We need a walking toy robot with lights for next year's gift season: a humanoid for children from about four up, sold in toy shops and supermarkets. It should shuffle forward by itself with its legs visibly working, play robot sounds, and light up in the face and both hands, with one hand changing colour. The child can pose the arms anywhere from hanging to straight ahead, and they stay put. Marketing wants dark grey with orange accents, and the colour mustn't wear off. Plan on 100,000 a year. We have our own toolroom, presses and hand assembly line, so design for people who make toy parts all day, but how each thing is made and who supplies the rest is up to you. It's a cheap toy and cost matters a lot.

It has to fit our gift box, so no taller than 250 mm and no wider than 170 mm with the arms hanging, and under 400 g with batteries. It runs on two AA cells (3 V) and should take about 1.2 W when walking with lights and sound. I'd like at least 10 mm/s on a smooth floor, and it shouldn't topple on a 10 degree slope. The lights should stay bright as the batteries run down.

Children will hold the legs while it's walking, and that mustn't burn out the motor. They'll also pull on hands and feet: nothing may come off at 67 N, as in the usual toy safety tests. The battery compartment must need a tool to open, and its fastening must stay with the door. One plain off switch, please.

---

**1. What the toy must carry**

- Mass: I aim for 296 g, which is a 250 g toy and two 23 g cells. My sum by groups comes nearer 340 g, so I use 340 g (3.3 N) for the loads.
- Walking: I allow 1.2 N for sliding friction at the hips, and a 10 degree slope adds 3.3 × sin 10° = 0.6 N. I double that for thick grease and rough floors and ask for 4 N.
- Abuse: 67 N on a hand or foot in any direction. This sizes the hips and shoulders. Walking does not.

**2. Both feet stay on the floor**

A robot that lifts its feet must first lean its weight over one foot, which needs a second motion. The centre of gravity is about 110 mm up and a foot is 44 mm wide, so even centred on one foot it would tip sideways at atan(22 / 110) = 11 degrees. Driven wheels in the feet would be stable, but the legs would stand still.

So the legs slide fore and aft in opposition, on one-way front wheels. The foot pushed back locks and the body moves forward over it, while the other foot rolls ahead. A crank throw of 5 mm gives a 10 mm stroke each half turn.

The ratchet has 20 teeth on a 12 mm wheel, so at most π × 12 / 20 = 1.9 mm is lost per step. Ten teeth could lose 3.8 mm, over a third of the stroke.

**3. A heel lengthened for the slope**

The weight already lies some 6 mm behind the middle, and on a 10 degree slope it shifts another 110 × tan 10° = 19 mm back. The free roller therefore stands 26 mm behind the middle and the wheel 36.5 mm ahead. With the roller 11 mm further forward, the toy would tip nearly 6 degrees sooner.

**4. One small motor, 48:1, and a clutch**

- A size 130 motor gives 0.59 mN m at 2,900 rpm. Three spur stages (8:32, 10:40, 14:42) make 48:1, so the crank turns at 60 rpm. At 70% efficiency it has 0.59 × 48 × 0.7 = 20 mN m, or 4 N at 5 mm.
- A worm would save two stages, but at about 40% efficiency it leaves 11 mN m.
- The gears are module 0.5. The pinions are shifted outward for strong roots and the wheels inward, so the centres stay at 10, 12.5 and 14 mm. Acetal runs on nylon at each mesh.
- An acetal clutch with three spring arms sits inside the last gear. I aim for slip at 60 mN m, three times the walking torque and below the roughly 100 at which the motor stalls. At mid-stroke a held foot then pushes with 60 / 5 = 12 N.
- The clutch slips in time only one way round, so the motor's direction and wire colours are fixed in the order.

**5. Hips sized for a pulled foot**

Each leg hangs on an acetal carrier with an upright slot for the crank pin. The slot is 14 mm long; the pin needs 13. The carrier runs on two 3 mm rods 22.3 mm apart and stops 1 mm short of the lugs, so the crank alone sets the stroke.

A 67 N sideways pull, 76 mm below the lower rod, loads that rod with 67 × (76 + 22.3) / 22.3 = 295 N. At the end of travel, with the load at the carrier's two ends, this bends it with about 1,250 N mm, or 1,250 / 2.65 = 470 MPa. Soft wire would bend, so the rods are hardened boron steel. Each rod's head is trapped between the gearbox and the torso.

The carrier reaches the thigh through an 11 × 11 mm I-beam: 67 × 79 / 165 mm³ = 32 MPa. Ribs and gussets carry that moment to the rods. Pulled fore or aft, the foot twists this open section with the same 5,300 N mm, which must be worked out before release.

**6. Shoulders that hold a pose and pass wires**

A hollow flanged spigot on the arm is trapped between the torso halves. A 15 × 2 mm rubber ring in its groove fills a 1.65 mm gap, a squeeze of 17%. I estimate 125 mN m of friction. A level arm needs about 0.3 N × 55 mm = 17. Bare plastic friction would fade as it wears.

At the groove the spigot is 15 mm outside and 10 inside. A 67 N outward pull at the hand, 80 mm down, gives 67 × 80 / 266 mm³ = 20 MPa. Lugs stop the arm at 0 and 90 degrees, so the wires cannot be twisted off. A pull against the stop loads the lugs with 67 × 80 = 5,360 N mm; their strength is still to be calculated.

**7. Colour and light without paint**

Orange accents are separate ABS pieces, mostly 1.5 mm thick and laid in recesses, and all staked from inside. Paint would need masks and would wear at the forearms. The visor and left fist are blue clear polycarbonate, and the right hand grips a clear dome.

A 5 mm lamp sits behind the visor and in each wrist. Tired cells fall below a blue lamp's voltage, so a converter on the board is to hold 3.6 V and feed 55 mA to the three lamps. It isn't in the model yet.

**8. Cells, switch and wires in the torso**

- A thigh is 16.2 mm wide outside and 13.6 inside, too narrow for a 14.3 mm cell. The cells lie across the back instead, with the speaker below them.
- The door has two tabs and a sunk screw. The screw's 1.7 mm neck turns in a 2 mm hole that its 2.3 mm thread cannot slip through.
- A slide switch under the pelvis cuts everything. A 0.75 A resettable fuse, also not modelled yet, is to guard against shorts.
- Seven pairs of wires end in keyed plugs. Sleeves are pinched in the shoulders, and a clip holds the switch's pair off the cranks. The legs have no wires.

**How the pieces are made**

- *Shells, trim and gearbox:* moulded ABS, which repays its tools at 100,000 a year. Shell walls are mostly 1.25 to 1.5 mm, with draft from the seams. The arms' seam steps back at the elbow to follow the widest line. Rod holes need slides.
- *Clear pieces:* moulded polycarbonate, with a wider 2.05 mm screw hole against cracking.
- *Gears, clutch, cranks, wheels, rollers, carriers and pawls:* moulded acetal and nylon. On the gear wheels, clutch, ratchet wheels and rollers, pin gates break off in dimples, clear of running faces.
- *Treads:* moulded TPE, stretched on ribbed drums.
- *Pins, axles, crank shaft and rods:* headed from wire.
- *Contacts:* stamped brass, nickel plated, with coiled springs at the minus ends.
- *Sound board:* FR4, with its chips and plug sockets soldered on.
- *Bought:* motor, speaker, switch, lamps, cells, plugs and sockets, rubber rings, sleeving and screws. Thirty-one screws are one size, 2.3 × 8; only the door's differs.

**Order of assembly**

1. Stake the trim and glue the visor. Wire the lamps, motor, switch and speaker to their plugs.
2. Stand the gear pins, the motor with its pinion and the crank shaft with its first crank in the left gearbox half. Add the gears and clutch, grease them and close the box. Press on the second crank; the shaft's flat sets it half a turn from the first. Add carriers and rods.
3. Close the feet on their wheels, the legs on the feet, the head, and the arms with their hands.
4. Fit the contacts in the torso back and solder on their pair of wires, then fit speaker and board. Lay in gearbox, switch, head and arms, push in the plugs, and screw on the front.
5. Push the legs on their beams, one screw each. Fit cells and door, and test.

For service, take out the cells, since two of the front's six screws lie behind them. The front then comes off and exposes every plug.

**Check against the brief**

- Height 250 mm: met, 220.
- Width 170 mm: met, about 148 over the hands.
- Mass 400 g: met by estimate at about 340 g, though 15% over my own aim.
- Two AA cells: met. 1.2 W: to be tested. I reckon on 0.4 A in all while walking, and 3 × 0.4 = 1.2 W.
- 10 mm/s: to be tested. At 3 V the ideal is 20; with ratchet and slot play it is at worst 2 × (10 − 1.9 − 0.3) = 15.6, before any slip of the tread.
- 10 degree slope: to be tested. I estimate tipping backward at 10.1 to 10.3 degrees, so there is almost no margin. The roller and heel must move further back.
- Arms: range met, 0 to 90 degrees. Holding is to be tested.
- Sound, and lights in the face and both hands with one changing colour: to be tested. The speaker and lamps are in place, but the board's circuit is not drawn yet.
- Steady lights: to be tested on run-down cells, once the converter is drawn.
- Held legs: to be tested. At the ends of the stroke a push on the foot passes through the crank's centre, so the clutch cannot relieve it and the pin carries it. At 67 N that is 67 × 1.55 / 2.65 = 39 MPa, near the limit of damp nylon, so the pin must be thicker.
- 67 N pull: to be tested. The gearbox lugs are a weak spot, at about 21 MPa mean stress and more at the hole's edge, and need thickening.
- Door and captive screw: met. Off switch: met.
- Colour that cannot wear off: met, it is in the plastic.
- Low cost: not costed. The many separate trim pieces and screws are the price of avoiding paint and of easy repair. This stays open until tools, pieces and assembly time are priced.

design.py (build123d, millimetres) builds the pieces and their assembly, and ends with product, the parts list, where each made piece names the folder of its shop programs. Its other words: bodies: what moves as one, the first standing still; joins: how the copies of a body hold; joints: a tree, each at 0 in the pose drawn; holds_by: the pair that keeps a setting, or hand, or load; stops: copies that meet at the end of a range; loops: pins that close a linkage; couples: gears, screws, belts and cables; followers: pushed along until they touch; rolls: how it runs on the floor; cables: drawn only; order: each copy with the way it comes from, and how far; show: about six seconds of the product at work; along: threaded on before the wire is fixed; yearly: how many are made in a year; spec: the ratings, loads, sizes and flows of such a product; drives: what moves each axis. Part 1 of 3:

FILE: design.py
"""Walking toy robot with lights: moulded shells round a geared crank that slides two legs on one-way wheels."""

import math
from functools import cache
from itertools import accumulate

from build123d import *


# Shells are drawn as they lie in their moulds: Y up, the parting at Z = 0, the pull along Z.
# Head and torso have Z forward; legs and gearbox have Z to the robot's left and X rearward.
WALL = 1.5
DRAFT = 1.5
TRIM = 1.5  # thickness of the orange overlays
SEAT = 0.05  # play behind an overlay
FIT = 0.1  # play a side between mouldings that locate each other
RUN = 0.15  # and between those that run on each other
LEAD_IN = 0.4  # chamfer on posts, bores and sockets
FAR = 60  # beyond every shell
SIDES = (("left", 1), ("right", -1))
ON_BASE = (Align.CENTER, Align.CENTER, Align.MIN)


def both_sides(half):
    """A whole outline, or cloud of points, from its half at +X."""
    return [*half, *((-p[0], *p[1:]) for p in reversed(half) if p[0])]


def oblong(x0, x1, y0, y1, *radius):
    return [(x, y, *radius) for x, y in ((x0, y0), (x1, y0), (x1, y1), (x0, y1))]


# ---- head. Rows of a body: height, right, left, back, front, fullness, Z of the widest line
SKULL = tuple((y, -half, half, back, front, full, 0) for y, half, back, front, full in (
    (170.9, 20.5, -17.5, 24.5, 0.03), (173.2, 23.4, -20.5, 27.2, 0.03), (178, 25.6, -23.5, 29.3, 0.04), (188, 27.4, -26, 30.2, 0.05), (197, 27, -26.2, 29.6, 0.05),
    (204, 24.8, -24.5, 27, 0.05), (210, 19.8, -19.6, 22.3, 0.02), (215, 11.3, -11.2, 12.8, 0), (217, 3, -3, 3, 0)))
SKULL_WALL = 1.3
EAR_Y = 189
EAR = [(0, 20), (11.8, 20), (11.8, 32.6, 3), (9.2, 33), (9, 35.3), (7.1, 36.9), (0, 37.2)]
CROWN = both_sides([(14.3, 200.6), (18.5, 202.8), (23.2, 203.3), (21.8, 222)])
CROWN_PROUD, JAW_PROUD, BEZEL_PROUD = 0.8, 1, 0.45
CROWN_GROOVE = oblong(9.3, 11.1, 210.4, 225)
JAW = both_sides([(32, 170.7), (32, 192.5), (22.6, 186.4)])
VISOR = both_sides([(0, 176.4, 60), (15.7, 177.2, 3), (22.8, 186.7, 1.6), (18.6, 196, 7), (9, 198.8, 40)])
VISOR_PROUD, VISOR_FLANGE = 1.2, both_sides([(15, 174.8), (19.5, 181), (19.5, 196), (12, 200.2)])
COMB_Y, COMB_PITCH, COMB_WEB, COMB_ROWS = 187.5, 4.2, 0.7, (8, 9, 10, 9, 8)  # cells in each row
VISOR_WALL, VISOR_RIM, COMB_DEPTH, LENS_R, LENS_H = 1.9, 1.1, 0.6, 2.6, 0.45
BROW = [(-14, 199.6, 0.8), (0, 201.5, 50), (14, 199.6, 0.8), (14.2, 205.6, 0.8), (0, 207.5, 50), (-14.2, 205.6, 0.8)]
BROW_PROUD, BROW_SEAT = 3.3, 0.3
BROW_STAKES = ((-7, 203.6, 22.4), (7, 203.6, 22.4))  # X, height and Z of the face that the head is staked on
STUD_X, STUD_Y, STUD_D, STUD_CAP_R, PEAK_Y, PEAK_R = 20.3, 211.8, 8.4, 3.7, 214.6, 5.4
COLLAR_D, COLLAR_Y = 40, 166.1
NECK_HALF, NECK_DEEP, NECK_FLANGE_Y = 9, 6.5, 164.3  # an oblong neck cannot turn
HEAD_SCREWS = ((-13.5, 205.5, 9), (13.5, 205.5, 9))  # X, height, Z where the bosses meet
VISOR_LAMP = (0, 187.6, -3)

# ---- torso
TRUNK = tuple((y, -half, half, back, front, full, 0) for y, half, back, front, full in (
    (106, 21.5, -17, 20.5, 0.18), (110.5, 23, -18, 22.8, 0.16), (114.5, 27, -19, 25.6, 0.1), (121, 30.4, -20, 28.3, 0.1), (127, 32.3, -20, 31.5, 0.15), (131, 33.4, -20, 35, 0.19),
    (136, 34.2, -20, 37.2, 0.22), (146, 34.3, -20, 37.3, 0.17), (154, 33.8, -20, 35.3, 0.14), (161, 33, -19, 32, 0.12), (166, 31.5, -17, 25.5, 0.15), (170, 29, -13, 16, 0.22), (171.5, 26, -8, 8, 0.25)))
TRUNK_WALL = 1.3
YOKE_PROUD = 0.6
YOKE = both_sides([(0, 132), (10.6, 133.5), (18.4, 144.7), (21.8, 151.6), (31.3, 162.4), (38, 164), (38, 176)])
PANEL = [(10.8, 133.6), (19.7, 128.3), (26.3, 131.6, 4), (31, 128.2), (38, 127.6), (38, 163.8), (31.4, 162.2), (22, 151.5), (18.6, 144.6)]
PANEL_RING_AT, PANEL_RING_TILT = (27.6, 146.4), 50
PANEL_RING = [(0, -0.9), (5.4, -0.9), (3.6, 0.55), (3.1, 0.55), (2.45, 0.03), (1.75, 0.6), (0, 0.6)]
PANEL_FACET = [(18.7, 144.2, 35.6), (11.1, 133.7, 37.4), (19.7, 128.6, 33.1), (26.6, 135.8, 31.3), (22.5, 145, 31.2), (29.8, 139.5, 23.8), (30.6, 134.5, 21.6), (25.5, 131.6, 27)]
PANEL_STAKES = ((18.5, 135.5, 29), (24, 141, 23.5))
BREASTPLATE = both_sides([(0, 161.6, 32.8), (8, 161.7, 32.1), (0, 155.5, 35.4), (10.8, 155.5, 34.7), (0, 149.2, 37.6), (13.5, 149.2, 36.2), (0, 141.8, 39), (9.8, 141.8, 37.8), (0, 134.3, 39), (6.1, 134.3, 38.4), (10.3, 133.8, 37.5), (18, 144.7, 35.1), (7.3, 130.6, 34.6),
                          (21.4, 151.6, 32.2), (22.5, 157, 29.2), (20, 162.5, 27.4), (14, 164.2, 28.8)])
BREAST_FACET = [(38.1, 130), (38.3, 146, 75), (31.7, 161.9), (23.5, 167.5), (45, 167.5), (45, 130)]  # seen from the side: Z, height
BREAST_FLANK = ((8, 161.7, 32), (13.5, 149.2, 36.1), (21.8, 151.6, 31.7))
CHEST_VENT, CHEST_VENTS = [(0, 0), (1.2, 0.95), (-0.5, 3.75), (-1.7, 2.8)], [(22.6 + 1.5 * k, 125.1 + 1.2 * k) for k in range(3)]
RIB_BAND = both_sides([(6, 114.3), (10.5, 120.3, 6), (17.5, 122, 6), (22.6, 114.8), (26, 113.8), (23.3, 118.8), (12, 129.5), (8, 130.9)])
UPPER_ABS = both_sides([(7.3, 130.3, 34.3), (7, 124.9, 35.4), (11, 127.8, 32), (10, 124.8, 31)])
LOWER_ABS = both_sides([(7, 123.9, 35.7), (7, 120.4, 35.4), (6, 114.4, 30.3), (8.4, 114.4, 27.4), (15, 120.8, 29.4), (17.6, 121.2, 25.6), (10, 126, 31)])
ABS_ARCH = [(7.2, 113), (10.8, 119.8, 6), (17.5, 121.9, 3), (23.5, 113)]
NAVEL = both_sides([(3.2, 116.2), (4.8, 117.2), (3.2, 119.8)])
NECK_TROUGH = oblong(-24.4, 24.4, 166, 190, 3.5)
SHOULDER_Y, SHOULDER_X, SHOULDER_R = 157, 43.5, 19.3
SOCKET_X, SOCKET_WALL, BEARING_X, ARM_X = 35, 2.8, 36.25, 36.45  # the faces that meet at the shoulder
UPPER_BELT = both_sides([(x, y, z) for y in (105, 109.6) for x, z in ((14.2, 23.3), (23.3, 14.6), (24.5, 3), (23, -14), (14, -21))])
LOWER_BELT = both_sides([(x, y, z) for y in (100.8, 105.9) for x, z in ((14, 24.6), (26.1, 15.2), (27.5, 3), (26, -16), (15, -24))])
BELT_DIP, BELT_ARCH = both_sides([(11.5, 108.3), (14, 111)]), (103, -9.4, 3.5)  # the arch over each thigh: its height, back and front
PELVIS = both_sides([(17.1, 104, 19), (17.1, 93, 18.3), (17.1, 85, 15.8), (17.1, 76, 10), (17.1, 73.2, 3), (13, 104, 22.6), (13, 93, 22.6), (13, 85, 20.6), (13, 76, 15), (13, 73.2, 9),
                     (17, 104, -23), (15.5, 104, -25.5), (17, 79, -23), (15.5, 80, -25.5), (17, 73.2, -15), (15, 73.2, -17)])
CODPIECE = both_sides([(11.2, 106.8, 26.6), (14.3, 101.2, 26.4), (10.3, 106, 27.4), (12.6, 101.3, 27.4), (7.2, 93, 27.4), (7.2, 76.4, 18.4), (13, 93, 24.3), (12.4, 80, 19.2), (11.5, 74.2, 14), (7, 74, 15)])
BUCKLE, BUCKLE_Z = both_sides([(6.5, 94.4), (11.7, 101.5), (10, 105.2)]), 27.4
COD_SLOTS = ((4.4, 87.2, 24.2), (4.1, 81.2, 21))  # half width, height, Z of the face
SWITCH_CHEEK, CHEEK_DEEP = [(5.9, 71.2), (7.2, 71.2), (7.6, 74), (5.9, 74)], 3.8

# ---- arm, drawn hanging from the shoulder axis; it is posed ARM_POSE forward
ARM_POSE = 26
ARM_PARTING = ((-100, 0), (-60, 0), (-42, -7), (-30, -7), (-18.5, 0), (30, 0))  # height, Z
UPPER_ARM = ((-44, 43.5, 64, -17.5, 3, 0.12, -7), (-36, 41, 62.5, -18.5, 2.2, 0.12, -7), (-28, 38.8, 60, -16.8, 3, 0.15, -6), (-20, 37.2, 57.3, -13.5, 5.2, 0.18, -1.5), (-10, 36.8, 54, -10, 7.4, 0.18, 0))
FOREARM = ((-64, 48, 67.5, -10.6, 8.1, 0.08, 0), (-54, 43.3, 70.2, -16.8, 9, 0.1, -2.5), (-45, 41, 71.3, -20.5, 9, 0.1, -6), (-35, 40.5, 69.8, -22, 7, 0.1, -7), (-25, 42, 65, -20, 2.6, 0.1, -7))
CUFF = [(36, -61.8), (78, -61.8), (78, -28.5), (63, -27.6), (52.8, -29.6), (49.3, -37.6, 6), (42, -42), (36, -43)]
GUARD = [(42, -66), (80, -66), (80, -23), (57.8, -23), (56, -38.7), (45, -47.4), (45.8, -58)]
GUARD_LAND = [(3.7, -46), (3.5, -53), (2, -56.6), (0, -58.2), (-3, -58.2), (-6.8, -56.6), (-12.9, -50), (-15.3, -46)]  # blunts the hidden side of the guard's edge
ELBOW_PAD = [(0, -60), (6.3, -59), (5.6, -45, 12), (-7, -34.5, 6), (-16, -41, 6), (-12, -52, 9)]  # seen from the side: Z, height
ELBOW_PLATE, ELBOW_PLATE_PROUD = [(2.6, -41), (-1, -58), (-20, -58), (-20, -30)], 0.35
BICEPS = [(45.8, -16, 7.2), (48.4, -22.9, 4.9), (46.8, -26.4, 4), (38.2, -27.6, 2.2), (37.2, -17, 6.5), (41, -26.8, 3.9), (41, -17, 7.4)]
TRICEPS = [(59.3, -21, -6.5), (62, -29, -8), (57, -30, -17), (54.5, -21, -14.5), (50, -21, -15), (51, -30, -18.5)]
SHOULDER_NOTCHES = (([(38.3, -5.4), (44.2, -5.4), (44.2, 0), (38.3, 0)], 17.8), ([(38.5, -14.6), (44.3, -13.8), (44.3, -10.8), (38.5, -10.4)], 14))
PAULDRON = tuple((x, -top, under, back, front, 0, 0) for x, top, under, back, front in (  # rows along the shoulder's axis; the outer side falls away forward
    (33, 16.2, 16.2, -16.2, 16.2), (37, 18.2, 18.2, -18.3, 18.2), (43, 19.2, 19.2, -19.5, 19), (49, 18, 17.8, -19.2, 17), (54, 15.2, 14.4, -17.2, 12.9), (58, 10.9, 9.8, -13.6, 7.8), (60.4, 6.2, 5, -8.8, 3.4), (61.4, 2.4, 1.4, -3.4, 1)))
SHOULDER_GROOVE = oblong(53.5, 54.6, -22, 22)
SHOULDER_RIM_AT, SHOULDER_RIM_R, SHOULDER_RIM_TILT = (45, -16, -3), 14.4, 9
CHEVRON = [(3.8, 4.5), (8.3, -6.8, 2), (-7, -6.6), (-3, 4)]  # seen from the side
VENT, LOUVRES = [(55.2, -42.6), (49.1, -47), (51.6, -54.4), (56, -51.2)], ((0, 0.26), (0.37, 0.63), (0.74, 1))
WRIST_X, WRIST_Y = 58, -62

# ---- hands, drawn from the middle of the wrist
DOME_Y, DOME_R, HAND_ROLL = -18.3, 13.2, 12
PALM = [(0, 0), (11.8, -0.4, 2), (13.2, -4.5), (16.8, -9.5, 6), (16.8, -19, 8), (14.4, -26), (0, -26)]
HAND_BACK = [(0, -2.6), (12.4, -3.1), (16.5, -5.8, 4), (17.7, -10.6), (17.5, -14), (0, -14)]
HAND_BACK_EDGE = [(-22, 2), (22, 2), (22, -12), (13, -9.6), (0, -7.2), (-11, -6.6), (-14.5, -9.6), (-22, -10.4)]
PALM_EDGE = [(-30, -60), (30, -60), (30, -25.6), (8.6, -25.8), (6.6, -23), (-9.6, -19.6), (-30, -18.6)]
FINGER_BEARINGS = (-43, -15.5, 11.5, 39)
KNUCKLE_JOINTS = ((16.2, 10.6, 3.5), (18.3, 9, 3.8), (19.2, 0.3, 3.9))  # radius, height from the dome's centre, half width
TIP_JOINTS = ((18.8, 0.8, 3.6), (18.7, -1, 3.6), (16.8, -4.6, 3.1), (15.2, -6, 1.9))
FIST = ((-25, -9.5, 9.5, -6, 6.5, 0.3, 0), (-20, -12, 12, -7.5, 11, 0.25, 0), (-12, -13.2, 13, -10.5, 13.4, 0.2, 0), (-5, -13.4, 13.4, -12.8, 13, 0.1, 0), (-0.2, -10.8, 10.8, -10.3, 10.5, 0.05, 0))
FIST_FINGER = [(-13.2, 0), (-14.2, 11.8), (-19.5, 12.2), (-23.5, 9), (-27.8, 3), (-28.6, 0), (-27.6, -5.5), (-25.5, -8.6), (-22, -9.8), (-17.5, -9.6), (-15, -6)]  # height, Z
FIST_FINGER_W = 6.4
FIST_BACK = [(-15, -2.5), (15, -2.5), (15, -12), (8, -16.5), (-8, -16.5), (-15, -12)]
THUMB = ((-21, -11.5, -7, -7, 1, 0.2, 0), (-18.5, -14, -5, -11.3, 2.5, 0.3, 0), (-12, -15.3, -5, -11.3, 4, 0.3, 0), (-5.5, -14.2, -6, -8.5, 4, 0.2, 0), (-2.5, -12, -8, -4, 2, 0.1, 0))

# ---- leg, drawn about its middle plane
LEG_X = 26.4
THIGH = [(-8.6, 68.5), (-10.4, 80, 20), (-9.5, 97.6, 13.5), (19.5, 98.2, 13.5), (20, 78, 14), (16, 65.5), (10.5, 64.6), (8, 59), (-7, 59)]
THIGH_HALF, LEG_WALL = 8.1, 1.3
HIP_DISC_AT, HIP_DISC = (0.4, 73.3), [(0, -2), (9.4, -2), (10.5, 0), (10.2, 13.3, 2), (7, 13.5), (6.6, 12.9), (0, 13.1)]
LEG_COLUMN = tuple((y, front, back, -half, half, full, 0) for y, front, back, half, full in ((48, -12.5, 11, 10.5, 0.2), (57, -12.5, 12, 11.3, 0.2), (63.5, -12, 14.3, 11.6, 0.2), (70, -10.8, 15, 11, 0.2)))
COLUMN_CUP = [(-20, 46), (20, 46), (20, 66.4), (4, 64.4, 25), (-9, 68.8), (-20, 68.8)]
KNEE = tuple((y, front, back, -half, half, full, 0) for y, front, back, half, full in ((45, -20, -2, 9.4, 0), (52, -19.8, -2, 10.4, 0), (60, -15.6, -2, 10, 0), (68, -12.4, 0, 8.8, 0.08), (74, -10, 2, 7.2, 0.2)))
KNEE_PLATE = [(-12.2, 72.6, 3.7), (-14.8, 65.5, 4.1), (-16.8, 59.4, 4.4), (-8, 72.6, 4.3), (-10, 59.2, 5)]
KNEE_BAR = [(-19.7, 55.2, 4.6), (-20.6, 54.4, 4.4), (-20.7, 53, 4.4), (-15, 55.4, 5.6), (-15, 52.4, 5.6)]
CALF = tuple((y, front, back, -half, half, full, 0) for y, front, back, half, full in ((26, -9, 11.5, 11, 0.2), (33, -12.5, 13.5, 14.2, 0.22), (39, -15.3, 15, 16, 0.26), (47, -16.5, 15.8, 16.6, 0.28), (52.6, -16, 15, 16.1, 0.28), (54.6, -14.5, 13.8, 14.6, 0.28)))
CALF_PLATE = [(-8, 26), (22, 26), (22, 58), (-13.5, 58), (-12.5, 53.4), (-8.5, 51, 4), (-8, 42, 14), (-12.5, 35)]
CALF_SCALE = [(-20, 43), (-12.4, 43.8, 9), (-7.6, 50.5), (-7.6, 54), (-20, 54)]
SHIN = tuple((y, front, back, -half, half, full, 0) for y, front, back, half, full in ((19, -16, 13, 13.4, 0.12), (27, -20.4, 13, 14.6, 0.06), (33, -22.4, 9, 14.7, 0), (41, -23.8, 3, 13.4, -0.04), (50, -21.8, 0, 11.7, -0.02), (57, -19, 0, 11, 0)))
SHIN_SIDE = [(20, 22), (20, 40), (-2, 55.5), (-12, 55.5), (-18.6, 50.6), (-28, 50), (-28, 31), (-20, 29.6), (-16.5, 25.6), (-1.5, 22)]
SHIN_PLATE = [(-24.9, 41.8, 4.3), (-23.8, 35.4, 5.2), (-19, 42.6, 5.4), (-19, 34.6, 6.2)]
ANKLE = [(-1.5, 22.4, 14.4), (-3.2, 29, 15.6), (-1, 32.2, 15), (8, 22.4, 14), (9, 29, 15.3), (8, 32, 14.4), (14.2, 22.4, 10.5), (16.6, 29, 11.5), (15, 31.5, 10.5)]

# ---- foot, drawn with Y up and Z forward; it is pulled along Y
SOLE_Y = 2.5
WELT = ((10.4, 47, 6.7), (19.8, 35.3, 9.6), (20.3, 19, 9.3), (20.3, -2, 9), (19.3, -13, 9), (17.2, -22.6, 9), (9.5, -34, 9))  # X, Z, height; the heel is long enough to stand on a 10 degree slope
TOE_CAP = tuple((y, -half, half, back, front, 0.16, 27) for y, half, back, front in ((5, 17.4, 10, 45.4), (10, 16.9, 10, 44.3), (14, 15.2, 12, 41.9), (17.3, 11, 14, 38.2), (18.6, 6, 18, 34)))
VAMP = tuple((y, -half, half, back, front, 0.1, 23) for y, half, back, front in ((12, 16, 8, 36.4), (16.5, 15.3, 8, 36.1), (19.3, 12, 10, 35.2), (21.6, 7, 14, 30)))
FOOT_COLLAR = tuple((y, -half, half, back, front, 0.28, 3) for y, half, back, front in ((6, 16, -19, 26), (16, 15.2, -18, 24), (21, 14, -16.5, 21.5), (27, 11.5, -14, 19)))
HEEL_CAP = tuple((y, -half, half, back, front, 0.25, -6) for y, half, back, front in ((6, 18, -23.8, 6), (11, 17.6, -22.8, 6), (15, 16.6, -20.5, 5), (18, 14.8, -17, 3)))
INSTEP = both_sides([(7, 23.3, 27.7), (6.1, 27, 20.5), (12.8, 15, 24), (8, 18, 30), (12.5, 15, 14), (6.5, 25, 14)])
KNUCKLE = both_sides([(6.9, 20, 19.6), (6.6, 27.5, 19.2), (6.4, 29, 17.5), (6.9, 20, 10), (6.5, 29, 12)])
QUARTER = [(17.4, 8, 27), (16.7, 14.3, 27), (17.4, 8, -1), (16.7, 14, 11), (16, 17.3, 2), (16, 17.3, -1)]
HEEL_BLOCK = [(20, 3, 2.5), (19.3, 3, -11), (18.7, 17.5, -0.5), (18.5, 17.5, -8.5), (17, 19, -1), (17, 19, -8), (13, 3, 3), (13, 3, -11), (13, 19, -1), (13, 19, -8)]
HEEL_PLATE = [(18.4, 3, 4.6), (17.9, 3, -13), (16.9, 20.2, 1), (16.7, 20.2, -9.6), (15.6, 21.4, 0.4), (15.4, 21.4, -9), (12, 3, 4.8), (12, 3, -13.2), (12, 21.4, 0.4), (12, 21.4, -9)]
HEEL_COLLAR, HEEL_COLLAR_PROUD = [(3.4, 5), (2.2, 30), (-30, 30), (-30, 5)], 0.6  # seen from the side: Z, height
TONGUE = both_sides([(3.8, 16.5, 37), (3.6, 19.2, 36.6), (5.2, 16.5, 35), (4.9, 19.8, 34.6), (4.9, 20.6, 31), (5.2, 16.5, 31)])
WELT_STEP = [(20.2, 3, 19), (19.9, 9.4, 18), (19.7, 11.2, 14), (19.7, 11.2, 4), (20.2, 3, 3), (14, 11.2, 14), (14, 11.2, 4), (14, 3, 19), (14, 3, 3)]
TOE_NOTCH = both_sides([(3.3, 14), (5.6, 19.5)])
INSTEP_NOTCH = both_sides([(3.2, 23.6), (4.8, 28)])
HEEL_BOSS = ((12.6, -4.2), 9.4, 8.6)  # X and Z, radius, height

# ---- screws and stakes
SCREW_D, SCREW_L = 2.3, 8
PILOT_D, CLEAR_D, POST_D, WELL_D, WELL_BOSS_D = 1.85, 2.5, 5, 4.9, 7.6
PC_PILOT_D = 2.05  # wider in polycarbonate, which cracks under lasting strain
REGISTER, WELL_FLOOR = 1.5, 1.5  # a post enters the boss opposite by REGISTER
STAKE_D, STAKE_HEAD_D, STAKE_HEAD_H = 2.4, 4, 0.8
LAMP_D, LAMP_FLANGE_D, LAMP_FLANGE_H, LAMP_LEAD = 5, 5.8, 1, 4  # 5 mm LED
SCREW_HEAD_D, SCREW_HEAD_H, LAMP_L, LEAD_PITCH, LEAD_W = 4.4, 1.9, 8.6, 2.5, 0.5
CAPTIVE_HOLE_D, CAPTIVE_NECK_D, CAPTIVE_NECK = 2, 1.7, 6  # the neck lets the door screw back out 4.5
WIRE_D, WIRE_BEND_R = 0.9, 2.8
GATE_D, GATE_SEAT_D, GATE_SUNK = 0.8, 1.8, 0.4  # a pin gate breaks off in a dimple, clear of the faces that run
GATE_AT = {"cluster": 3.3, "output": 5.5, "clutch": 3, "wheel": 3.2}  # its radius

# ---- inside the torso
TORSO_SCREWS = tuple((side * x, y, z) for x, y, z in ((20, 151.5, 19), (19, 114.5, 3), (11.7, 77.6, 0)) for side in (-1, 1))
BUCKLE_STAKES = ((-4.5, 101, 25.9), (4.5, 101, 25.9))
BACK_Z = -33.2
PACK = both_sides([(25.5, 114, -24), (22, 114.5, -31), (21, 117, BACK_Z), (29.3, 121, -29), (31.7, 128, -31), (29.6, 126.5, BACK_Z), (31.2, 129, BACK_Z), (31.7, 163, -31), (30.2, 165, -31), (31.2, 162.5, BACK_Z), (29.5, 164.3, BACK_Z)])
SPINE = both_sides([(17, 99, -23), (15.5, 99, -25.5), (17, 119, -23), (15.5, 119, -25.5), (17, 99, 17), (17, 119, 17)])
CELL_D, CELL_L, CELL_Y, CELL_Z = 14.3, 50.3, (137, 152), -24.2  # two AA cells, IEC R6
CELL_NUB_D, CELL_NUB_L = 5.1, 1.2
CRADLE_X, CRADLE_H, CRADLE_R = 15, 4.2, 7.5
BAY_X, BAY_Y, BAY_FLOOR, BAY_WALL = 28.9, (129.5, 159.5), -16.8, 1.4
CONTACT_X, CONTACT_T, CONTACT_HALF, CONTACT_H = 28.5, 0.4, 6, 13  # CONTACT_X: the ribs that the contacts lie on
SPRING_D, SPRING_WIRE, SPRING_FREE = 5.5, 0.5, 10.5
PIP_D, PIP_H = 2.4, 0.8  # an emboss meets the cell's nub, or centres the spring
SPRING_L = 2 * (CONTACT_X - CONTACT_T) - PIP_H - CELL_L
CONTACT_TAB_W, CONTACT_TAB_L, CONTACT_HOLE_D, CONTACT_HOLE_AT = 3.2, 5.4, 1.5, (0, -3.8)  # the hole takes the die's pilot, then the wire
TAB_BEND, TAB_BEND_R, TAB_BEND_AT = 70, 0.4, 0.2 - WALL  # each tab is bent over behind the floor of the bay
DOOR_T, DOOR_SCREW_Y, DOOR_TAB_X, DOOR_TAB_W = 1.5, 124.3, 15, 6
DOOR_SCREW_L, DOOR_BOSS_D, DOOR_POST_D, DOOR_RELIEF_D, DOOR_SEAT_Z = 10, 7.4, 6.4, 3.8, BACK_Z + SCREW_HEAD_H + 0.2  # the screw's head lies sunk in the door
DOOR = both_sides([(4.4, 119.9, 3), (4.6, 128.4), (29.9, 128.4, 1), (29.9, 161.3, 1)])
SPEAKER_D, SPEAKER_Y, SPEAKER_Z, SPEAKER_TAGS = 27, 104.5, BACK_Z + 1.5, (-3, 3)
SPEAKER_SLOTS = ((-7, 6.5), (-3.5, 9), (0, 10), (3.5, 9), (7, 6.5))  # height from its middle, half length
BOARD_W, BOARD_H, BOARD_T, BOARD_Y, BOARD_Z, BOARD_HOLE_X = 31, 20, 1.2, 152.4, -7.8, 12.2
PAD_PITCH, PAD_HOLE_D, SOCKET_BODY, SOCKET_H, SOCKET_FLOOR, MATED_H, CONTACT_GRIP = 2, 0.75, (-2.95, 2.95, -2.8, 1.7), 6, 1.4, 7.8, 0.06  # JST PH, two poles
BOARD_PADS = {"supply": (-10.8, -5.7), "speaker": (-3.6, -5.7), "switch": (3.6, -5.7), "motor": (10.8, -5.7), "dome": (-9, 6.4), "visor": (0, 6.4), "fist": (9, 6.4)}  # the middle of each socket's pins
SWITCH_W, SWITCH_D, SWITCH_H, SWITCH_Y, SWITCH_TRAVEL, OVERTRAVEL = 10, 5, 4, 76.1, 2, 0.3
SWITCH_PIN_PITCH, SWITCH_PIN_L, KNOB_W, KNOB_L = 2.54, 2, 1.5, 3  # its pins are cropped
SLIDER_W, SLIDER_D, SLIDER_Y, FLOOR_Y = 9, 7, 71.1, 74.65
O_RING_BORE, O_RING_CORD, O_RING_X, GROOVE_W = 15, 2, 34.25, 2.5  # greased; the torso's bore squeezes it by 17% as the halves close
SPIGOT_R, SPIGOT_BORE_R, SPIGOT_X, FLANGE_R, FLANGE_T, LUG_HALF = 9, 5, 25.5, 11, 1.7, 3.5
FLANGE_X, GROOVE_R = SOCKET_X - SOCKET_WALL - 2 * RUN, O_RING_BORE / 2
STOP_RIB, STOP_PLATE, STOP_DEEP = 3.3, 2, 8
SLEEVE_BORE, SLEEVE_D, SLEEVE_X, SLEEVE_GRIP_D = 2, 4, (26, 39), 3.3  # the arm's halves pinch the sleeve on the lamp's wires

# ---- inside arms, hands, legs and feet
ARM_SCREWS = ((49, 2, 6), (60, -46, -5))
GUARD_STAKES = {1: ((61, -37, 0.4), (59, -55.5, 3.8)), -1: ((62.5, -37.5, -15), (52, -49.5, -12.5))}
STUB_R, STUB_FLANGE_R, STUB_L, STUB_FLANGE_T = 5.2, 7, 3.6, 1.4
WRIST_LAMP_Y = -1.4
STUB_FLAT = 5.4  # flats on the wrist flange keep the hand from turning
FIST_PINS, FIST_PIN_D = ((-9.2, -1.7), (9.2, -1.7)), 1.4
HAND_SCREWS, FIST_SCREWS = ((-8.3, -8.3, 0), (8.3, -8.3, 0)), ((0, -15, 0),)
DOME_WALL, DOME_RIM_H, DOME_RIM_R, DOME_RIM_T = 1.3, 1.6, 14.4, 1.2
LEG_SCREWS = ((*HIP_DISC_AT, 0), (-5.5, 33.8, -1.3))
TAB, TAB_T, TAB_TOP, TAB_HOLE_D = (-11.5, 3.5), 2.7, 38.5, POST_D + 2 * FIT
FOOT_WALL, SOLE_T, SOLE_SCREWS = 1.25, 1.2, ((0, -17, 13), (0, 11, 11))  # from here on with Y rearward and Z up
WHEEL_D, WHEEL_Y, TREAD_W, DRUM_D = 12, -36.5, 9, 7.6
RATCHET_TEETH, RATCHET_R, RATCHET_DEPTH, RATCHET_W, PAWL_BEARING = 20, 5, 0.7, 2.2, 65
WHEEL_FLANGE_D, WHEEL_FLANGE_T = 10.4, 0.8  # keeps the tread from the pawl
ROLLER_D, ROLLER_Y, ROLLER_W = 9, 26, 15
PAWL_X, PAWL_Y, PAWL_Z, PAWL_PIN_D, PAWL_W, PAWL_STUB = 6.9, -26.5, 9.6, 2.4, 2, 2
AXLE_L, SADDLE_X, HUB_D = 19.6, 8, 4.2
DRUM_RIBS, DRUM_RIB_H, TREAD_STRETCH = 6, 0.3, 0.4
PAWL_LIFT, PAWL_STOP = 15, (-32, 12.8)  # a post stops the pawl, so that it falls back when the toy is set upright
PAWL_BOSS_D, PAWL_BODY = 4, ((-4.6, 0.6), (-1, -1), (0, 1.9))

# ---- gearbox, drawn about the plane of its shafts
GEAR_PLANE = 3  # behind the middle of the robot
MODULE, PRESSURE_ANGLE, BACKLASH, SHIFT, PINION_ADDENDUM = 0.5, 20, 0.1, 0.4, 0.85
STAGES = ((8, 32), (10, 40), (14, 42))  # teeth of pinion and wheel, from the motor down
PINION_Z, WHEEL_Z = ((-5.3, -2.3), (-3, 0.4), (-0.1, 4.7)), ((-5, -3), (-2.1, -0.1), (0.8, 4.5))  # their faces; the wheels stand 0.9 apart
CRANK_Y, THROW, CRANK_PIN_D, SHAFT_D, RUNNING_D, PRESSED_D = 96, 5, 3, 2, 2.15, 1.95
SECOND_Y, FIRST_Y, MOTOR_Y = list(accumulate((MODULE * sum(s) / 2 for s in reversed(STAGES)), initial=CRANK_Y))[1:]
CASE_IN, CASE_OUT, CASE_WALL, GEAR_PIN_L, END_PLAY = 5.6, 7, 1.4, 14, 0.15
CASE_SCREWS = tuple((way * x, y, 0) for x, y in ((12.5, 123), (11, 87.4)) for way in (-1, 1))
MOTOR_D, MOTOR_FLATS, MOTOR_L, MOTOR_BOSS_D, MOTOR_SHAFT_L, MOTOR_Z = 20.4, 15.4, 25.1, 6.15, 11.8, 0.9  # size 130
MOTOR_TAGS, MOTOR_BOSS_L, MOTOR_HOLE_PITCH = ((-7.6, -1.7), (7.6, 1.7)), 1.6, 12.4
ROD_Y, ROD_X, ROD_D, ROD_L, ROD_HEAD_D, ROD_HEAD_H = (CRANK_Y - 10.3, CRANK_Y + 12), 11.5, 3, 36.5, 4.4, 1.2
LUG_SPAN, LUG_T, ROD_LUG_R, ROD_HOLE_D, ROD_BORE_D = 14, 3, 3.1, ROD_D + 0.1, ROD_D + 0.15
CASE_HALF, CASE_FOOT = LUG_SPAN + LUG_T, ROD_Y[0] - ROD_LUG_R
CASE_FRONT = CASE_HALF - GEAR_PLANE  # its Z in the torso
PIN_SEAT_D, SLIP_FIT_D, PIN_CHAMFER, THRUST_D = 1.97, 2.1, 0.3, 4.6
CASE = both_sides([(CASE_HALF, CASE_FOOT), (CASE_HALF, 127.4, 2), (11.9, 127.6, 0.4), (11.9, MOTOR_Y + 9.3, 6)])
CLIP_Y, CLIP = (96, 102), [(0.5, 1), (-1.4, 1), (-1.4, 0.35), (-2.4, 0.6), (-2.4, 2.2), (0.5, 2.2)]  # half of the clip for the switch's wires: X from the case's front, Z
MOTOR_SEAT_D, PINION_COLLAR_D, PINION_COLLAR_L = 9, 5.4, 1.1
CRANK_SHAFT_D, CRANK_SHAFT_L, CRANK_SHAFT_FLAT, CRANK_GRIP = 3, 18.4, 1, 0.08  # the flat lies square to the crank pins, so that two like cranks stand half a turn apart
CRANK_Z, CRANK_T, CRANK_R, JOURNAL_D, JOURNAL_Z = 7.2, 2.9, 6.8, 5.45, 3.6
JOURNAL_BORE_D, JOURNAL_BOSS_D = 5.7, 8.6  # the nylon journal still runs free when the shaft has spread it and it has swollen in damp air
# The clutch slips at about 60 mN m: walking takes 20, and the motor would stall at 100
CLUTCH_R, CLUTCH_NOTCHES, NOTCH_DEPTH, NOTCH_RAMPS = 7.7, 12, 0.5, (40, 20)  # the steep ramp drives
CLUTCH_ARMS, CLUTCH_ARM_R, CLUTCH_ARM_T, CLUTCH_SWEEP, SPOKE_W = 3, 7.15, 1.4, 86, 2.2
CLUTCH_Z, CLUTCH_HUB_D, OUTPUT_WEB_Z = (0.9, 3.4), 6.4, 3.5
OUTPUT_HUB_D, OUTPUT_HUB_Z, OUTPUT_BORE_D, OUTPUT_LEAD_IN = 14, 5.2, JOURNAL_D + 2 * FIT, 0.3
CARRIER_HALF, CARRIER_Z, CARRIER_T, CARRIER_RIB, SLOT_L = 8, 13.2, 1.8, 2, 14
GUSSET = [(14, 93), (17.9, 93), (17.9, 99), (14, ROD_Y[1] + 2.5)]  # seen from the front: Z, height
HIP_Y, HIP_W, HIP_H, HIP_FLANGE, HIP_END, HIP_SLEEVE = 88.8, 11, 11, 1.8, 29.8, 1.7


# ---------------------------------------------------------------- shapes that the pieces are built from


def tan(degrees):
    return math.tan(math.radians(degrees))


def polar(radius, degrees):
    return radius * math.cos(math.radians(degrees)), radius * math.sin(math.radians(degrees))


def between(table, at):
    """The row of a table at a value of its first column, on a straight line between its neighbours."""
    a, b = next(((a, b) for a, b in zip(table, table[1:]) if at <= b[0]), table[-2:])
    return [p + (q - p) * (at - a[0]) / (b[0] - a[0]) for p, q in zip(a, b)]


def strides(rows):
    return [math.hypot(b[0] - a[0], max(abs(q - p) for p, q in zip(a[1:5], b[1:5]))) for a, b in zip(rows, rows[1:])]


def faired(rows, split=12):
    """Many rows on curves that pass through the given ones and never overshoot them."""
    steps = strides(rows)
    rates = [[(q - p) / h for p, q in zip(a, b)] for a, b, h in zip(rows, rows[1:], steps)]
    slopes = [rates[0], *([2 * p * q / (p + q) if p * q > 0 else 0 for p, q in zip(a, b)] for a, b in zip(rates, rates[1:])), rates[-1]]
    return [[(1 + 2 * t) * (1 - t) ** 2 * a + t * (1 - t) ** 2 * h * p + t * t * (3 - 2 * t) * b + t * t * (t - 1) * h * q
             for a, b, p, q in zip(rows[k], rows[k + 1], slopes[k], slopes[k + 1])]
            for k, h in enumerate(steps) for t in (i / split for i in range(split))] + [list(rows[-1])]


def grown(rows, by):
    """The rows of the surface that lies so far outside (inside, if negative)."""
    out = []
    for a, row, b in zip(rows[:1] + rows, rows, rows[1:] + rows[-1:]):
        slopes = [(b[i] - a[i]) / (b[0] - a[0]) * (-1) ** i for i in range(1, 5)]
        rise = -by * math.sin(math.atan(sum(slopes) / 4))
        if not out or row[0] + rise > out[-1][0] + 0.01:
            out.append([row[0] + rise, *(row[i] + (-1) ** i * (by * math.hypot(1, s) + s * rise) for i, s in enumerate(slopes, 1)), *row[5:]])
    low, high = max(out[0][0], rows[0][0] - by), min(out[-1][0], rows[-1][0] + by)
    return [between(out, low), *(r for r in out if low + 0.01 < r[0] < high - 0.01), between(out, high)]


def ring_at(y, x0, x1, z0, z1, full, mid):
    """One section of a body, widest at Z = mid. full: 0 an ellipse, 0.4 nearly a rectangle."""
    def spot(t):
        c, s = math.cos(t), math.sin(t)
        return Vector((x0 + x1) / 2 + (x1 - x0) / 2 * c * (1 + full * s * s), y, mid + (z1 - mid if s > 0 else mid - z0) * s * (1 + full * c * c))
    step = math.pi / 8
    return Wire([Edge.make_spline([spot(k * step) for k in range(a, a + 9)], [(spot(k * step + 1e-4) - spot(k * step - 1e-4)) * (step / 2e-4) for k in (a, a + 8)],
                                  parameters=list(range(9)), scale=False) for a in (2, 10)])


@cache
def body(rows, grow=0.0):
    """A smooth solid along Y through rows (y, x0, x1, z0, z1, full, mid), or its skin moved out or in by grow."""
    fine = grown(faired(rows), grow) if grow else faired(rows)
    table = [[run, *row] for run, row in zip([0, *accumulate(strides(fine))], fine)]
    count = 2 * len(rows)
    return Solid.make_loft([ring_at(*between(table, table[-1][0] * k / count)[1:]) for k in range(count + 1)])


@cache
def capped(rows, grow=0.0):
    """The same, with its flat ends drafted from the parting."""
    low, high = (rows[0][0] - grow, rows[-1][0] + grow) if grow < 0 else (grown(faired(rows), grow)[k][0] for k in (0, -1))
    return body(rows, grow) & slab(oblong(-FAR, FAR, low + 0.05, high - 0.05), -45, 45, draft=0.8)


def outline(points, z, grow=0.0):
    """A closed wire through corners (x, y) or (x, y, radius) at a height, or at z(y), moved outward by grow."""
    spots = [Vector(p[0], p[1]) for p in points]
    hand = math.copysign(1, sum(a.cross(b).Z for a, b in zip(spots, spots[1:] + spots[:1])))
    lift = lambda v: v + Vector(0, 0, z(v.Y) if callable(z) else z)
    corners = []
    for point, before, here, after in zip(points, spots[-1:] + spots, spots, spots[1:] + spots[:1]):
        a, b = (here - before).normalized(), (after - here).normalized()
        turn = math.atan2(a.cross(b).Z, a.dot(b))
        here += (a + b).cross(Vector(0, 0, hand)) * (grow / (1 + a.dot(b)))
        if len(point) == 2:
            corners.append([lift(here)])
            continue
        radius = max(point[2] + grow * hand * math.copysign(1, turn), 0.15)
        reach = radius * abs(math.tan(turn / 2))
        corners.append([lift(v) for v in (here - a * reach, here + (b - a).normalized() * radius * (1 / math.cos(turn / 2) - 1), here + b * reach)])
    edges = []
    for corner, following in zip(corners, corners[1:] + corners[:1]):
        edges += [Edge.make_three_point_arc(*corner)] if len(corner) == 3 else []
        edges.append(Edge.make_line(corner[-1], following[0]))
    return Wire(edges)


def prism(points, z0, z1, grow=0.0, draft=DRAFT, true_at=None):
    """An outline drawn from z0 to z1. It narrows on the way by the draft, and has its true size at z0 or at true_at."""
    if not draft:
        return Solid.extrude(Face(outline(points, z0, grow)), (0, 0, z1 - z0))
    start = grow + (0 if true_at is None else abs(true_at - z0) * tan(draft))
    return Solid.make_loft([outline(points, z0, start), outline(points, z1, start - abs(z1 - z0) * tan(draft))], ruled=True)


def slab(points, back, front, grow=0.0, draft=DRAFT, mid=0.0):
    """An outline drawn both ways from the parting, narrowing by the draft."""
    return Solid.make_loft([outline(points, back, grow - abs(back) * tan(draft)), outline(points, mid, grow), outline(points, front, grow - front * tan(draft))], ruled=True)


def block(x0, x1, y0, y1, z0, z1):
    return Solid.make_box(abs(x1 - x0), abs(y1 - y0), abs(z1 - z0), Plane((min(x0, x1), min(y0, y1), min(z0, z1))))


def peg(x, y, z0, z1, d, draft=0.6):
    """A round post or hole that is d across at z1 and widens toward z0."""
    at, length = Plane((x, y, z0), x_dir=(0.6, 0.8, 0), z_dir=(0, 0, z1 - z0)), abs(z1 - z0)
    return Solid.make_cone(d / 2 + length * tan(draft), d / 2, length, at) if draft else Solid.make_cylinder(d / 2, length, at)


def turned(profile, at=(0, 0, 0), along=(0, 0, 1)):
    """A solid of revolution from corners (radius, length) or (radius, length, corner radius). A coned end keeps a small flat."""
    way, points = Vector(along).normalized(), list(profile)
    if points[0][1] != points[1][1]:
        points.insert(1, (0.7, points[0][1]))
    if points[-1][1] != points[-2][1]:
        points.insert(-1, (0.7, points[-1][1]))
    across = way.cross(Vector(0.5, 0.6, 0.7)).normalized()
    return Solid.revolve(Plane(at, x_dir=across, z_dir=across.cross(way)) * Face(outline(points, 0)), 360, Axis(at, way))


def post(x, y, root, tip, d, draft=0.6):
    """A peg with a lead-in on its tip."""
    length = abs(tip - root)
    return turned([(0, 0), (d / 2 - LEAD_IN, 0), (d / 2, LEAD_IN), (d / 2 + length * tan(draft), length), (0, length)], (x, y, tip), (0, 0, root - tip))


def bore(x, y, mouth, floor, d, draft=0.0, lead=LEAD_IN):
    """A hole with a lead-in, that is d across at its mouth."""
    depth, r = abs(floor - mouth), d / 2
    return turned([(0, -0.2), (r + lead + 0.2, -0.2), (r, lead), (r - depth * tan(draft), depth), (0, depth)], (x, y, mouth), (0, 0, floor - mouth))


def funnel(points, mouth, inward, grow=0.0, lead=LEAD_IN):
    """The lead-in of a socket with this outline."""
    return prism(points, mouth - inward * 0.2, mouth + inward * (lead + 0.2), grow + lead + 0.2, 45)


def ball(at, radius, poles=(1, 0.05, 0.08)):
    return Solid.make_sphere(radius, Plane(at, x_dir=Vector(poles).cross(Vector(0.5, 0.6, 0.7)), z_dir=poles))


def hull(points):
    with BuildPart() as facets:
        ConvexPolyhedron(points)
    return facets.part.solid()


def relief(points, root=0.0, draft=DRAFT):
    """A faceted lump through the points, whose flanks spread by the draft down to Z = root."""
    return hull([*points, *((x + i * abs(z - root) * tan(draft), y + j * abs(z - root) * tan(draft), root) for x, y, z in points for i in (-1, 1) for j in (-1, 1))])


def inset(facets, wall):
    """The room inside a faceted lump."""
    room = facets
    for face in facets.faces():
        room = room.split(Plane(face.center() - face.normal_at() * wall, z_dir=face.normal_at()), Keep.BOTTOM)
    return room


def flipped(shape, plane=Plane.YZ):
    return shape.mirror(plane)


def paired(*shapes, plane=Plane.YZ):
    return [*shapes, *(flipped(s, plane) for s in shapes)]


def surface_at(solid, x, y, side):
    """Z of a solid's skin over a point, on the front (1) or the back (-1)."""
    return side * max(side * point.Z for point, _ in solid.find_intersection_points(Axis((x, y, 0), (0, 0, 1))))


def half_space(side, z=0.0):
    return block(-200, 200, -200, 300, z, side * 2 * FAR)


def sideways(points, x0, x1, grow=0.0, draft=0.0):
    """An outline seen from the side, (Z, height), drawn along X."""
    return prism(points, -x0, -x1, grow, draft).rotate(Axis.Y, -90)


def hollow(room, side, *standing, parting=None):
    """What is taken from a skin to leave the half shell on that side: the other half and the room, less what stands in it."""
    return (parting or half_space(-side)).fuse(room).cut(*standing)


def posts(screws):
    return [post(x, y, FAR, z - REGISTER, POST_D) for x, y, z in screws]


def pilots(screws, room, d=PILOT_D):
    """Pilot holes, cored down to the wall."""
    return [pilot(x, y, z - REGISTER, surface_at(room, x, y, 1) - 0.8, d) for x, y, z in screws]


def pilot(x, y, mouth, floor, d=PILOT_D):
    return bore(x, y, mouth, floor, d, 0.6, 0.3)


def well_bosses(screws):
    return [peg(x, y, -FAR, z, WELL_BOSS_D) for x, y, z in screws]


def head_seat(z):
    return z - REGISTER - WELL_FLOOR


def wells(screws):
    """For each screw: the well for its head, the hole for its shank and the register for the post opposite."""
    return [cut for x, y, z in screws for cut in (peg(x, y, -FAR, head_seat(z), WELL_D), peg(x, y, z - 4, z - 0.5, CLEAR_D, 0), bore(x, y, z, z - REGISTER, POST_D + 2 * FIT + 0.05, 1))]


def stake_seats(stakes, side=1):
    return [peg(x, y, side * FAR, z, STAKE_HEAD_D + 1, 1) for x, y, z in stakes]


def stake_holes(stakes, side=1):
    return [peg(x, y, z + side * 14, z - side * 0.5, STAKE_D + 2 * FIT) for x, y, z in stakes]


def stake_pegs(stakes, under, side=1, staked=True):
    """Pegs that grow from an overlay's inner face, with their heads as staked, or as moulded and still straight."""
    spare = 0 if staked else STAKE_HEAD_H * (STAKE_HEAD_D / STAKE_D) ** 2
    pegs = [(peg if staked else post)(x, y, z + side * 14, z - side * spare, STAKE_D - 2 * spare * tan(0.6)) & under for x, y, z in stakes]
    return pegs + [peg(x, y, z, z - side * STAKE_HEAD_H, STAKE_HEAD_D, 0) for x, y, z in stakes if staked]


# ---------------------------------------------------------------- head


def brow_zone(grow=0.0):
    return prism(BROW, 12, 36, grow, 0.7, 26)


def visor_zone(grow=0.0):
    return prism(VISOR, 5, 36, grow, 0.7, 24)


def collar(wall=0.0):
    r, top = COLLAR_D / 2 - wall, 173 + 2 * wall
    return turned([(0, COLLAR_Y - 1), (r, COLLAR_Y - 1), (r - 0.8, top), (0, top + 1)], along=(0, 1, 0)) & slab(oblong(-30, 30, COLLAR_Y + wall, 190), -30, 30, draft=1)

@cache
def head_skin():
    with BuildPart() as head:
        add(capped(SKULL))
        grooves = paired(prism(CROWN_GROOVE, 4, 30, draft=-1), prism(CROWN_GROOVE, -4, -30, draft=-1))
        add((body(SKULL, CROWN_PROUD) & slab(CROWN, -32, 32)).cut(*grooves))
        add(body(SKULL, JAW_PROUD) & slab(JAW, -33, 33, draft=1))
        add(body(SKULL, BEZEL_PROUD) & prism(VISOR, 5, 33, 2.3, true_at=24))
        add(paired(turned(EAR, (0, EAR_Y, 0), (1, 0, 0))))
        stud = [(0, -7), (STUD_D / 2, -7), (STUD_D / 2, -0.9), (STUD_D / 2 - 0.8, 0), (0, 0.2)]
        add(paired(turned(stud, (STUD_X, STUD_Y, 0), (0, 1, 0)), ball((STUD_X - 1.1, STUD_Y - 1, 0), STUD_CAP_R, (0, 0.2, 1))))
        add(ball((0, PEAK_Y, 0), PEAK_R, (0, 0.2, 1)))
        add(collar())
        add(slab(oblong(-NECK_HALF, NECK_HALF, NECK_FLANGE_Y - 1, 168), -NECK_DEEP, NECK_DEEP, draft=1))
        flange = both_sides([(NECK_DEEP + 2, NECK_FLANGE_Y - 3), (NECK_DEEP + 2, NECK_FLANGE_Y - 0.7), (NECK_DEEP + 0.2, NECK_FLANGE_Y + 0.2)])
        add(slab(oblong(-NECK_HALF - 2, NECK_HALF + 2, NECK_FLANGE_Y - WALL, NECK_FLANGE_Y), -NECK_DEEP - 1.5, NECK_DEEP + 1.5, draft=1) & sideways(flange, -20, 20))
    return head.part


@cache
def head_room(slack=0.0):
    wall = WALL - slack
    with BuildPart() as room:
        add(capped(SKULL, slack - SKULL_WALL))
        ribs = [*paired(*(prism(CROWN_GROOVE, side * 2.5, side * 30, wall - 0.3, -1) for side in (1, -1))), prism(BROW, 10, 36, wall, -1, 26), prism(VISOR_FLANGE, 6, 36, 1 - slack, -1, 24), prism(VISOR, 5, 36, 2.5 - slack, -1, 24)]
        add((body(SKULL, CROWN_PROUD + slack - SKULL_WALL) & slab(CROWN, -32, 32, -wall)).cut(*ribs[:5]))
        add((body(SKULL, JAW_PROUD + slack - SKULL_WALL) & slab(JAW, -33, 33, -wall - 0.8, 1)).cut(*ribs[5:]))
        add(paired(turned([(0, 18), (11.8 - wall, 18), (11.8 - wall, 31.6 - wall), (9 - wall, 33 - wall), (8.2 - wall, 36.9 - wall), (0, 37.2 - wall)], (0, EAR_Y, 0), (1, 0, 0))))
        add(paired(turned([(0, -9), (STUD_D / 2 - wall, -9), (STUD_D / 2 - wall, -wall), (0, 1.6 - wall)], (STUD_X - 0.3, STUD_Y, 0), (0, 1, 0))))
        add(collar(wall))
        add(slab(oblong(wall - NECK_HALF, NECK_HALF - wall, NECK_FLANGE_Y - 2.5, 170), wall - NECK_DEEP, NECK_DEEP - wall, draft=1))
    return room.part


def make_helmet_front():
    with BuildPart() as helmet:
        add(head_skin())
        add(hollow(head_room(), 1, *posts(HEAD_SCREWS), *stake_seats(BROW_STAKES)), mode=Mode.SUBTRACT)
        add(visor_zone(FIT), mode=Mode.SUBTRACT)
        add(prism(BROW, 12, 36, FIT + 0.1, -0.7, 26) - body(SKULL, BROW_SEAT), mode=Mode.SUBTRACT)
        add([*pilots(HEAD_SCREWS, head_room()), *stake_holes(BROW_STAKES)], mode=Mode.SUBTRACT)
    return helmet.part


def make_helmet_back():
    x, y, z = VISOR_LAMP
    with BuildPart() as helmet:
        add(head_skin())
        holder = peg(x, y, -FAR, z + LAMP_FLANGE_H, LAMP_FLANGE_D + 2.4).cut(bore(x, y, z + LAMP_FLANGE_H, z, LAMP_FLANGE_D + 2 * FIT, lead=0.3), peg(x, y, z + 1, -FAR / 2, 3.8), prism(oblong(x - 1.5, x + 1.5, y - 8, y), z + 2, -FAR / 2, draft=0.6))
        add(hollow(head_room(), -1, *well_bosses(HEAD_SCREWS), holder), mode=Mode.SUBTRACT)
        add(wells(HEAD_SCREWS), mode=Mode.SUBTRACT)
    return helmet.part


def lens_cell(x, y):
    """A shallow six-sided pocket in the visor, with a convex lens on its floor."""
    face = body(SKULL, VISOR_PROUD)
    at, beside, above = (Vector(u, v, surface_at(face, u, v, 1)) for u, v in ((x, y), (x + 0.1, y), (x, y + 0.1)))
    out = (beside - at).cross(above - at).normalized()
    floor = at - out * COMB_DEPTH
    hexagon = [(x + u, y + v) for u, v in (polar((COMB_PITCH - COMB_WEB) / math.sqrt(3), 30 + 60 * k) for k in range(6))]
    lens = Solid.make_sphere(LENS_R, Plane(floor - out * (LENS_R - LENS_H), x_dir=-out, z_dir=beside - at))
    return prism(hexagon, at.Z - 4, at.Z + 4, draft=0).split(Plane(floor, z_dir=out), Keep.TOP) - lens


def make_visor():
    """Its honeycomb of lenses spreads the lamp's light over the face."""
    inner = -SKULL_WALL - SEAT
    spots = [((k - (count - 1) / 2) * COMB_PITCH, COMB_Y + (row - 2) * COMB_PITCH * math.sqrt(3) / 2) for row, count in enumerate(COMB_ROWS) for k in range(count)]
    with BuildPart() as visor:
        add(body(SKULL, VISOR_PROUD) & visor_zone())
        add(body(SKULL, inner) & prism(VISOR_FLANGE, 8, 36, draft=0.7, true_at=24))
        add(body(SKULL, inner - 1.2), mode=Mode.SUBTRACT)
        add(body(SKULL, VISOR_PROUD - VISOR_WALL) & visor_zone(-VISOR_RIM), mode=Mode.SUBTRACT)
        add([lens_cell(x, y) & visor_zone(-VISOR_RIM - FIT) for x, y in spots], mode=Mode.SUBTRACT)
    return visor.part


def make_brow_bar(staked=True):
    with BuildPart() as brow:
        add((body(SKULL, BROW_PROUD) & brow_zone()) - body(SKULL, BROW_SEAT + SEAT))
        add(stake_pegs(BROW_STAKES, body(SKULL, 1.5), 1, staked))
    return brow.part


# ---------------------------------------------------------------- torso


def shoulder_ball(grow=0.0):
    return ball((SHOULDER_X, SHOULDER_Y, 0), SHOULDER_R + grow)


def panel_zone(grow=0.0):
    return prism(PANEL, FIT - grow, 42, grow, draft=-1, true_at=30)


def breast_facets(sunk=0.0):
    """What is pared from the chest to leave its six-sided plate."""
    a, b, c = (Vector(p) for p in BREAST_FLANK)
    flank = block(-22, 22, -22, 22, -sunk, 8).moved(Plane((a + b + c) / 3, z_dir=(b - a).cross(c - a)).location)
    return [sideways(BREAST_FACET, -22, 22, sunk), *paired(flank)]


def within(x):
    """All that lies between the two shoulder faces at this X, which lean in by the draft."""
    return slab(oblong(-x, x, 50, 200), -45, 45, draft=1)


def round_shoulder(radius, x0, x1):
    return turned(oblong(0, radius, x0, x1), (0, SHOULDER_Y, 0), (1, 0, 0))


@cache
def torso_skin():
    with BuildPart() as torso:
        add(body(TRUNK))
        add(body(TRUNK, YOKE_PROUD) & slab(YOKE, -25, 42, 0.3, 1))
        add(relief(BREASTPLATE, 24))
        add(breast_facets(), mode=Mode.SUBTRACT)
        add(body(TRUNK, 1.3) & slab(RIB_BAND, -8, 42, 0.65))
        vents = [prism([(x + u, y + v) for u, v in CHEST_VENT], 10, 40, draft=0) for x, y in CHEST_VENTS]
        add(body(TRUNK, 0.6) & Compound(paired(*vents)))
        add([relief(UPPER_ABS, 24), relief(LOWER_ABS, 20).cut(*paired(prism(ABS_ARCH, 40, 18, true_at=28)))])
        add(prism(NAVEL, 40, 28, draft=3) - relief(LOWER_ABS, 20).moved(Pos(0, 0, -0.7)), mode=Mode.SUBTRACT)
        add(paired(panel_zone(FIT) - body(TRUNK, -TRIM - SEAT)), mode=Mode.SUBTRACT)
        add(slab(NECK_TROUGH, -40, 40, draft=-1), mode=Mode.SUBTRACT)
        add(paired(shoulder_ball() & within(SOCKET_X)))
        add(paired(round_shoulder(FLANGE_R + 1, SOCKET_X - 1, ARM_X + 1) & within(BEARING_X)))
        add([relief(UPPER_BELT, draft=1) - prism(BELT_DIP, 30, 12, true_at=22), relief(LOWER_BELT, draft=1), relief(PELVIS, draft=1)])
        add(paired(slab(SWITCH_CHEEK, -CHEEK_DEEP, CHEEK_DEEP, draft=0.6)))
        add(relief(CODPIECE, 8))
        add([prism(oblong(-half, half, y - 1, y + 1, 0.8), z + 3, z - 0.9, draft=3) for half, y, z in COD_SLOTS], mode=Mode.SUBTRACT)
        add([relief(PACK, draft=1), relief(SPINE, draft=1)])
        add(peg(0, SPEAKER_Y, -10, BACK_Z, SPEAKER_D + 4, 1))
    return torso.part


@cache
def torso_room(slack=0.0):
    wall, thin = WALL - slack, TRUNK_WALL - slack
    with BuildPart() as room:
        add(capped(((103, *TRUNK[0][1:]), *TRUNK), -thin))
        add(body(TRUNK, YOKE_PROUD - thin) & slab(YOKE, -25, 42, -wall - 0.6, 1) & slab(oblong(-40, 40, 130, 168.5), -25, 42, slack))
        add(breast_facets(wall), mode=Mode.SUBTRACT)
        add(paired(prism(PANEL, 0, 42, thin + FIT, draft=-1, true_at=30) - body(TRUNK, -TRIM - SEAT - thin)), mode=Mode.SUBTRACT)
        add(paired(shoulder_ball(-wall) & within(SOCKET_X)))
        for lump, t in ((SPINE, thin), (PELVIS, wall), (LOWER_BELT, thin), (PACK, thin)):
            add(inset(relief(lump, draft=1), t))
        add(inset(relief([*UPPER_BELT, *((x, y - 4, z) for x, y, z in UPPER_BELT)], draft=1), wall) - prism(BELT_DIP, 30, 12, wall, true_at=22))
        add([inset(relief(CODPIECE, 8), wall), inset(relief(LOWER_ABS, 20), wall + 0.4).cut(*paired(prism(ABS_ARCH, 40, 18, wall, true_at=28)))])
        add([prism(oblong(-half, half, y - 1, y + 1, 0.8), z + 4, z - 0.9 - thin, thin) for half, y, z in COD_SLOTS], mode=Mode.SUBTRACT)
        add(peg(0, SPEAKER_Y, -12, SPEAKER_Z - slack, SPEAKER_D + 0.3 + 2 * slack, 1))
        add(slab(NECK_TROUGH, -40, 40, wall + FIT, -1), mode=Mode.SUBTRACT)
        add(paired(round_shoulder(FLANGE_R + 0.3 + slack, SPIGOT_X - 0.2 - slack, SOCKET_X)))
        add(within(SOCKET_X - SOCKET_WALL + slack), mode=Mode.INTERSECT)
        bearing = SPIGOT_R + RUN + slack
        mouth = both_sides([(0, SHOULDER_Y - bearing - 0.6), (4, SHOULDER_Y - bearing + 1.25), (4, SHOULDER_Y + bearing - 1.25), (0, SHOULDER_Y + bearing + 0.6)])  # flared, so that the seam can't nip the ring
        add(paired(round_shoulder(bearing, SPIGOT_X, ARM_X), sideways(mouth, SPIGOT_X, ARM_X)))
        neck = oblong(-NECK_HALF, NECK_HALF, 160, 167)
        add([slab(neck, -NECK_DEEP - FIT - slack, NECK_DEEP + FIT + slack, FIT + slack, 1), slab(neck, -0.8, 0.8, FIT + LEAD_IN + slack, 45)])
        reach, (top, back, front) = HIP_W / 2 + THROW + 0.7, BELT_ARCH
        add(slab(oblong(-18.5, 18.5, HIP_Y - HIP_H / 2, top - 0.4), -GEAR_PLANE - reach - slack, reach - GEAR_PLANE + slack, 0.7 + slack, 1))
        add(sideways([(back - slack, top - 3), (back + 2, top + slack), (0, top + slack + 0.1), (front - 2, top + slack), (front + slack, top - 3)], -28.5, 28.5))
        window = (SLIDER_W + SWITCH_TRAVEL) / 2 + OVERTRAVEL
        add(slab(oblong(-window, window, 72, 77), -SLIDER_D / 2 - 0.2 - slack, SLIDER_D / 2 + 0.2 + slack, slack, 0.01))
    return room.part


def switch_cradle(side):
    half, top = SWITCH_W / 2 + FIT, SWITCH_Y + SWITCH_H + FIT
    cheeks = paired(prism(oblong(half, half + 1.1, SWITCH_Y, top + 0.7), side * 30, side * 0.1, draft=0.6, true_at=0))
    return [*cheeks, prism(oblong(-half - 0.6, half + 0.6, top, top + 1.1), side * 30, side * 1.2, draft=0.6, true_at=0),
            prism(oblong(-0.6, 0.6, SWITCH_Y, top + 0.5), side * 30, side * (SWITCH_D / 2 + FIT), draft=0.6, true_at=0)]
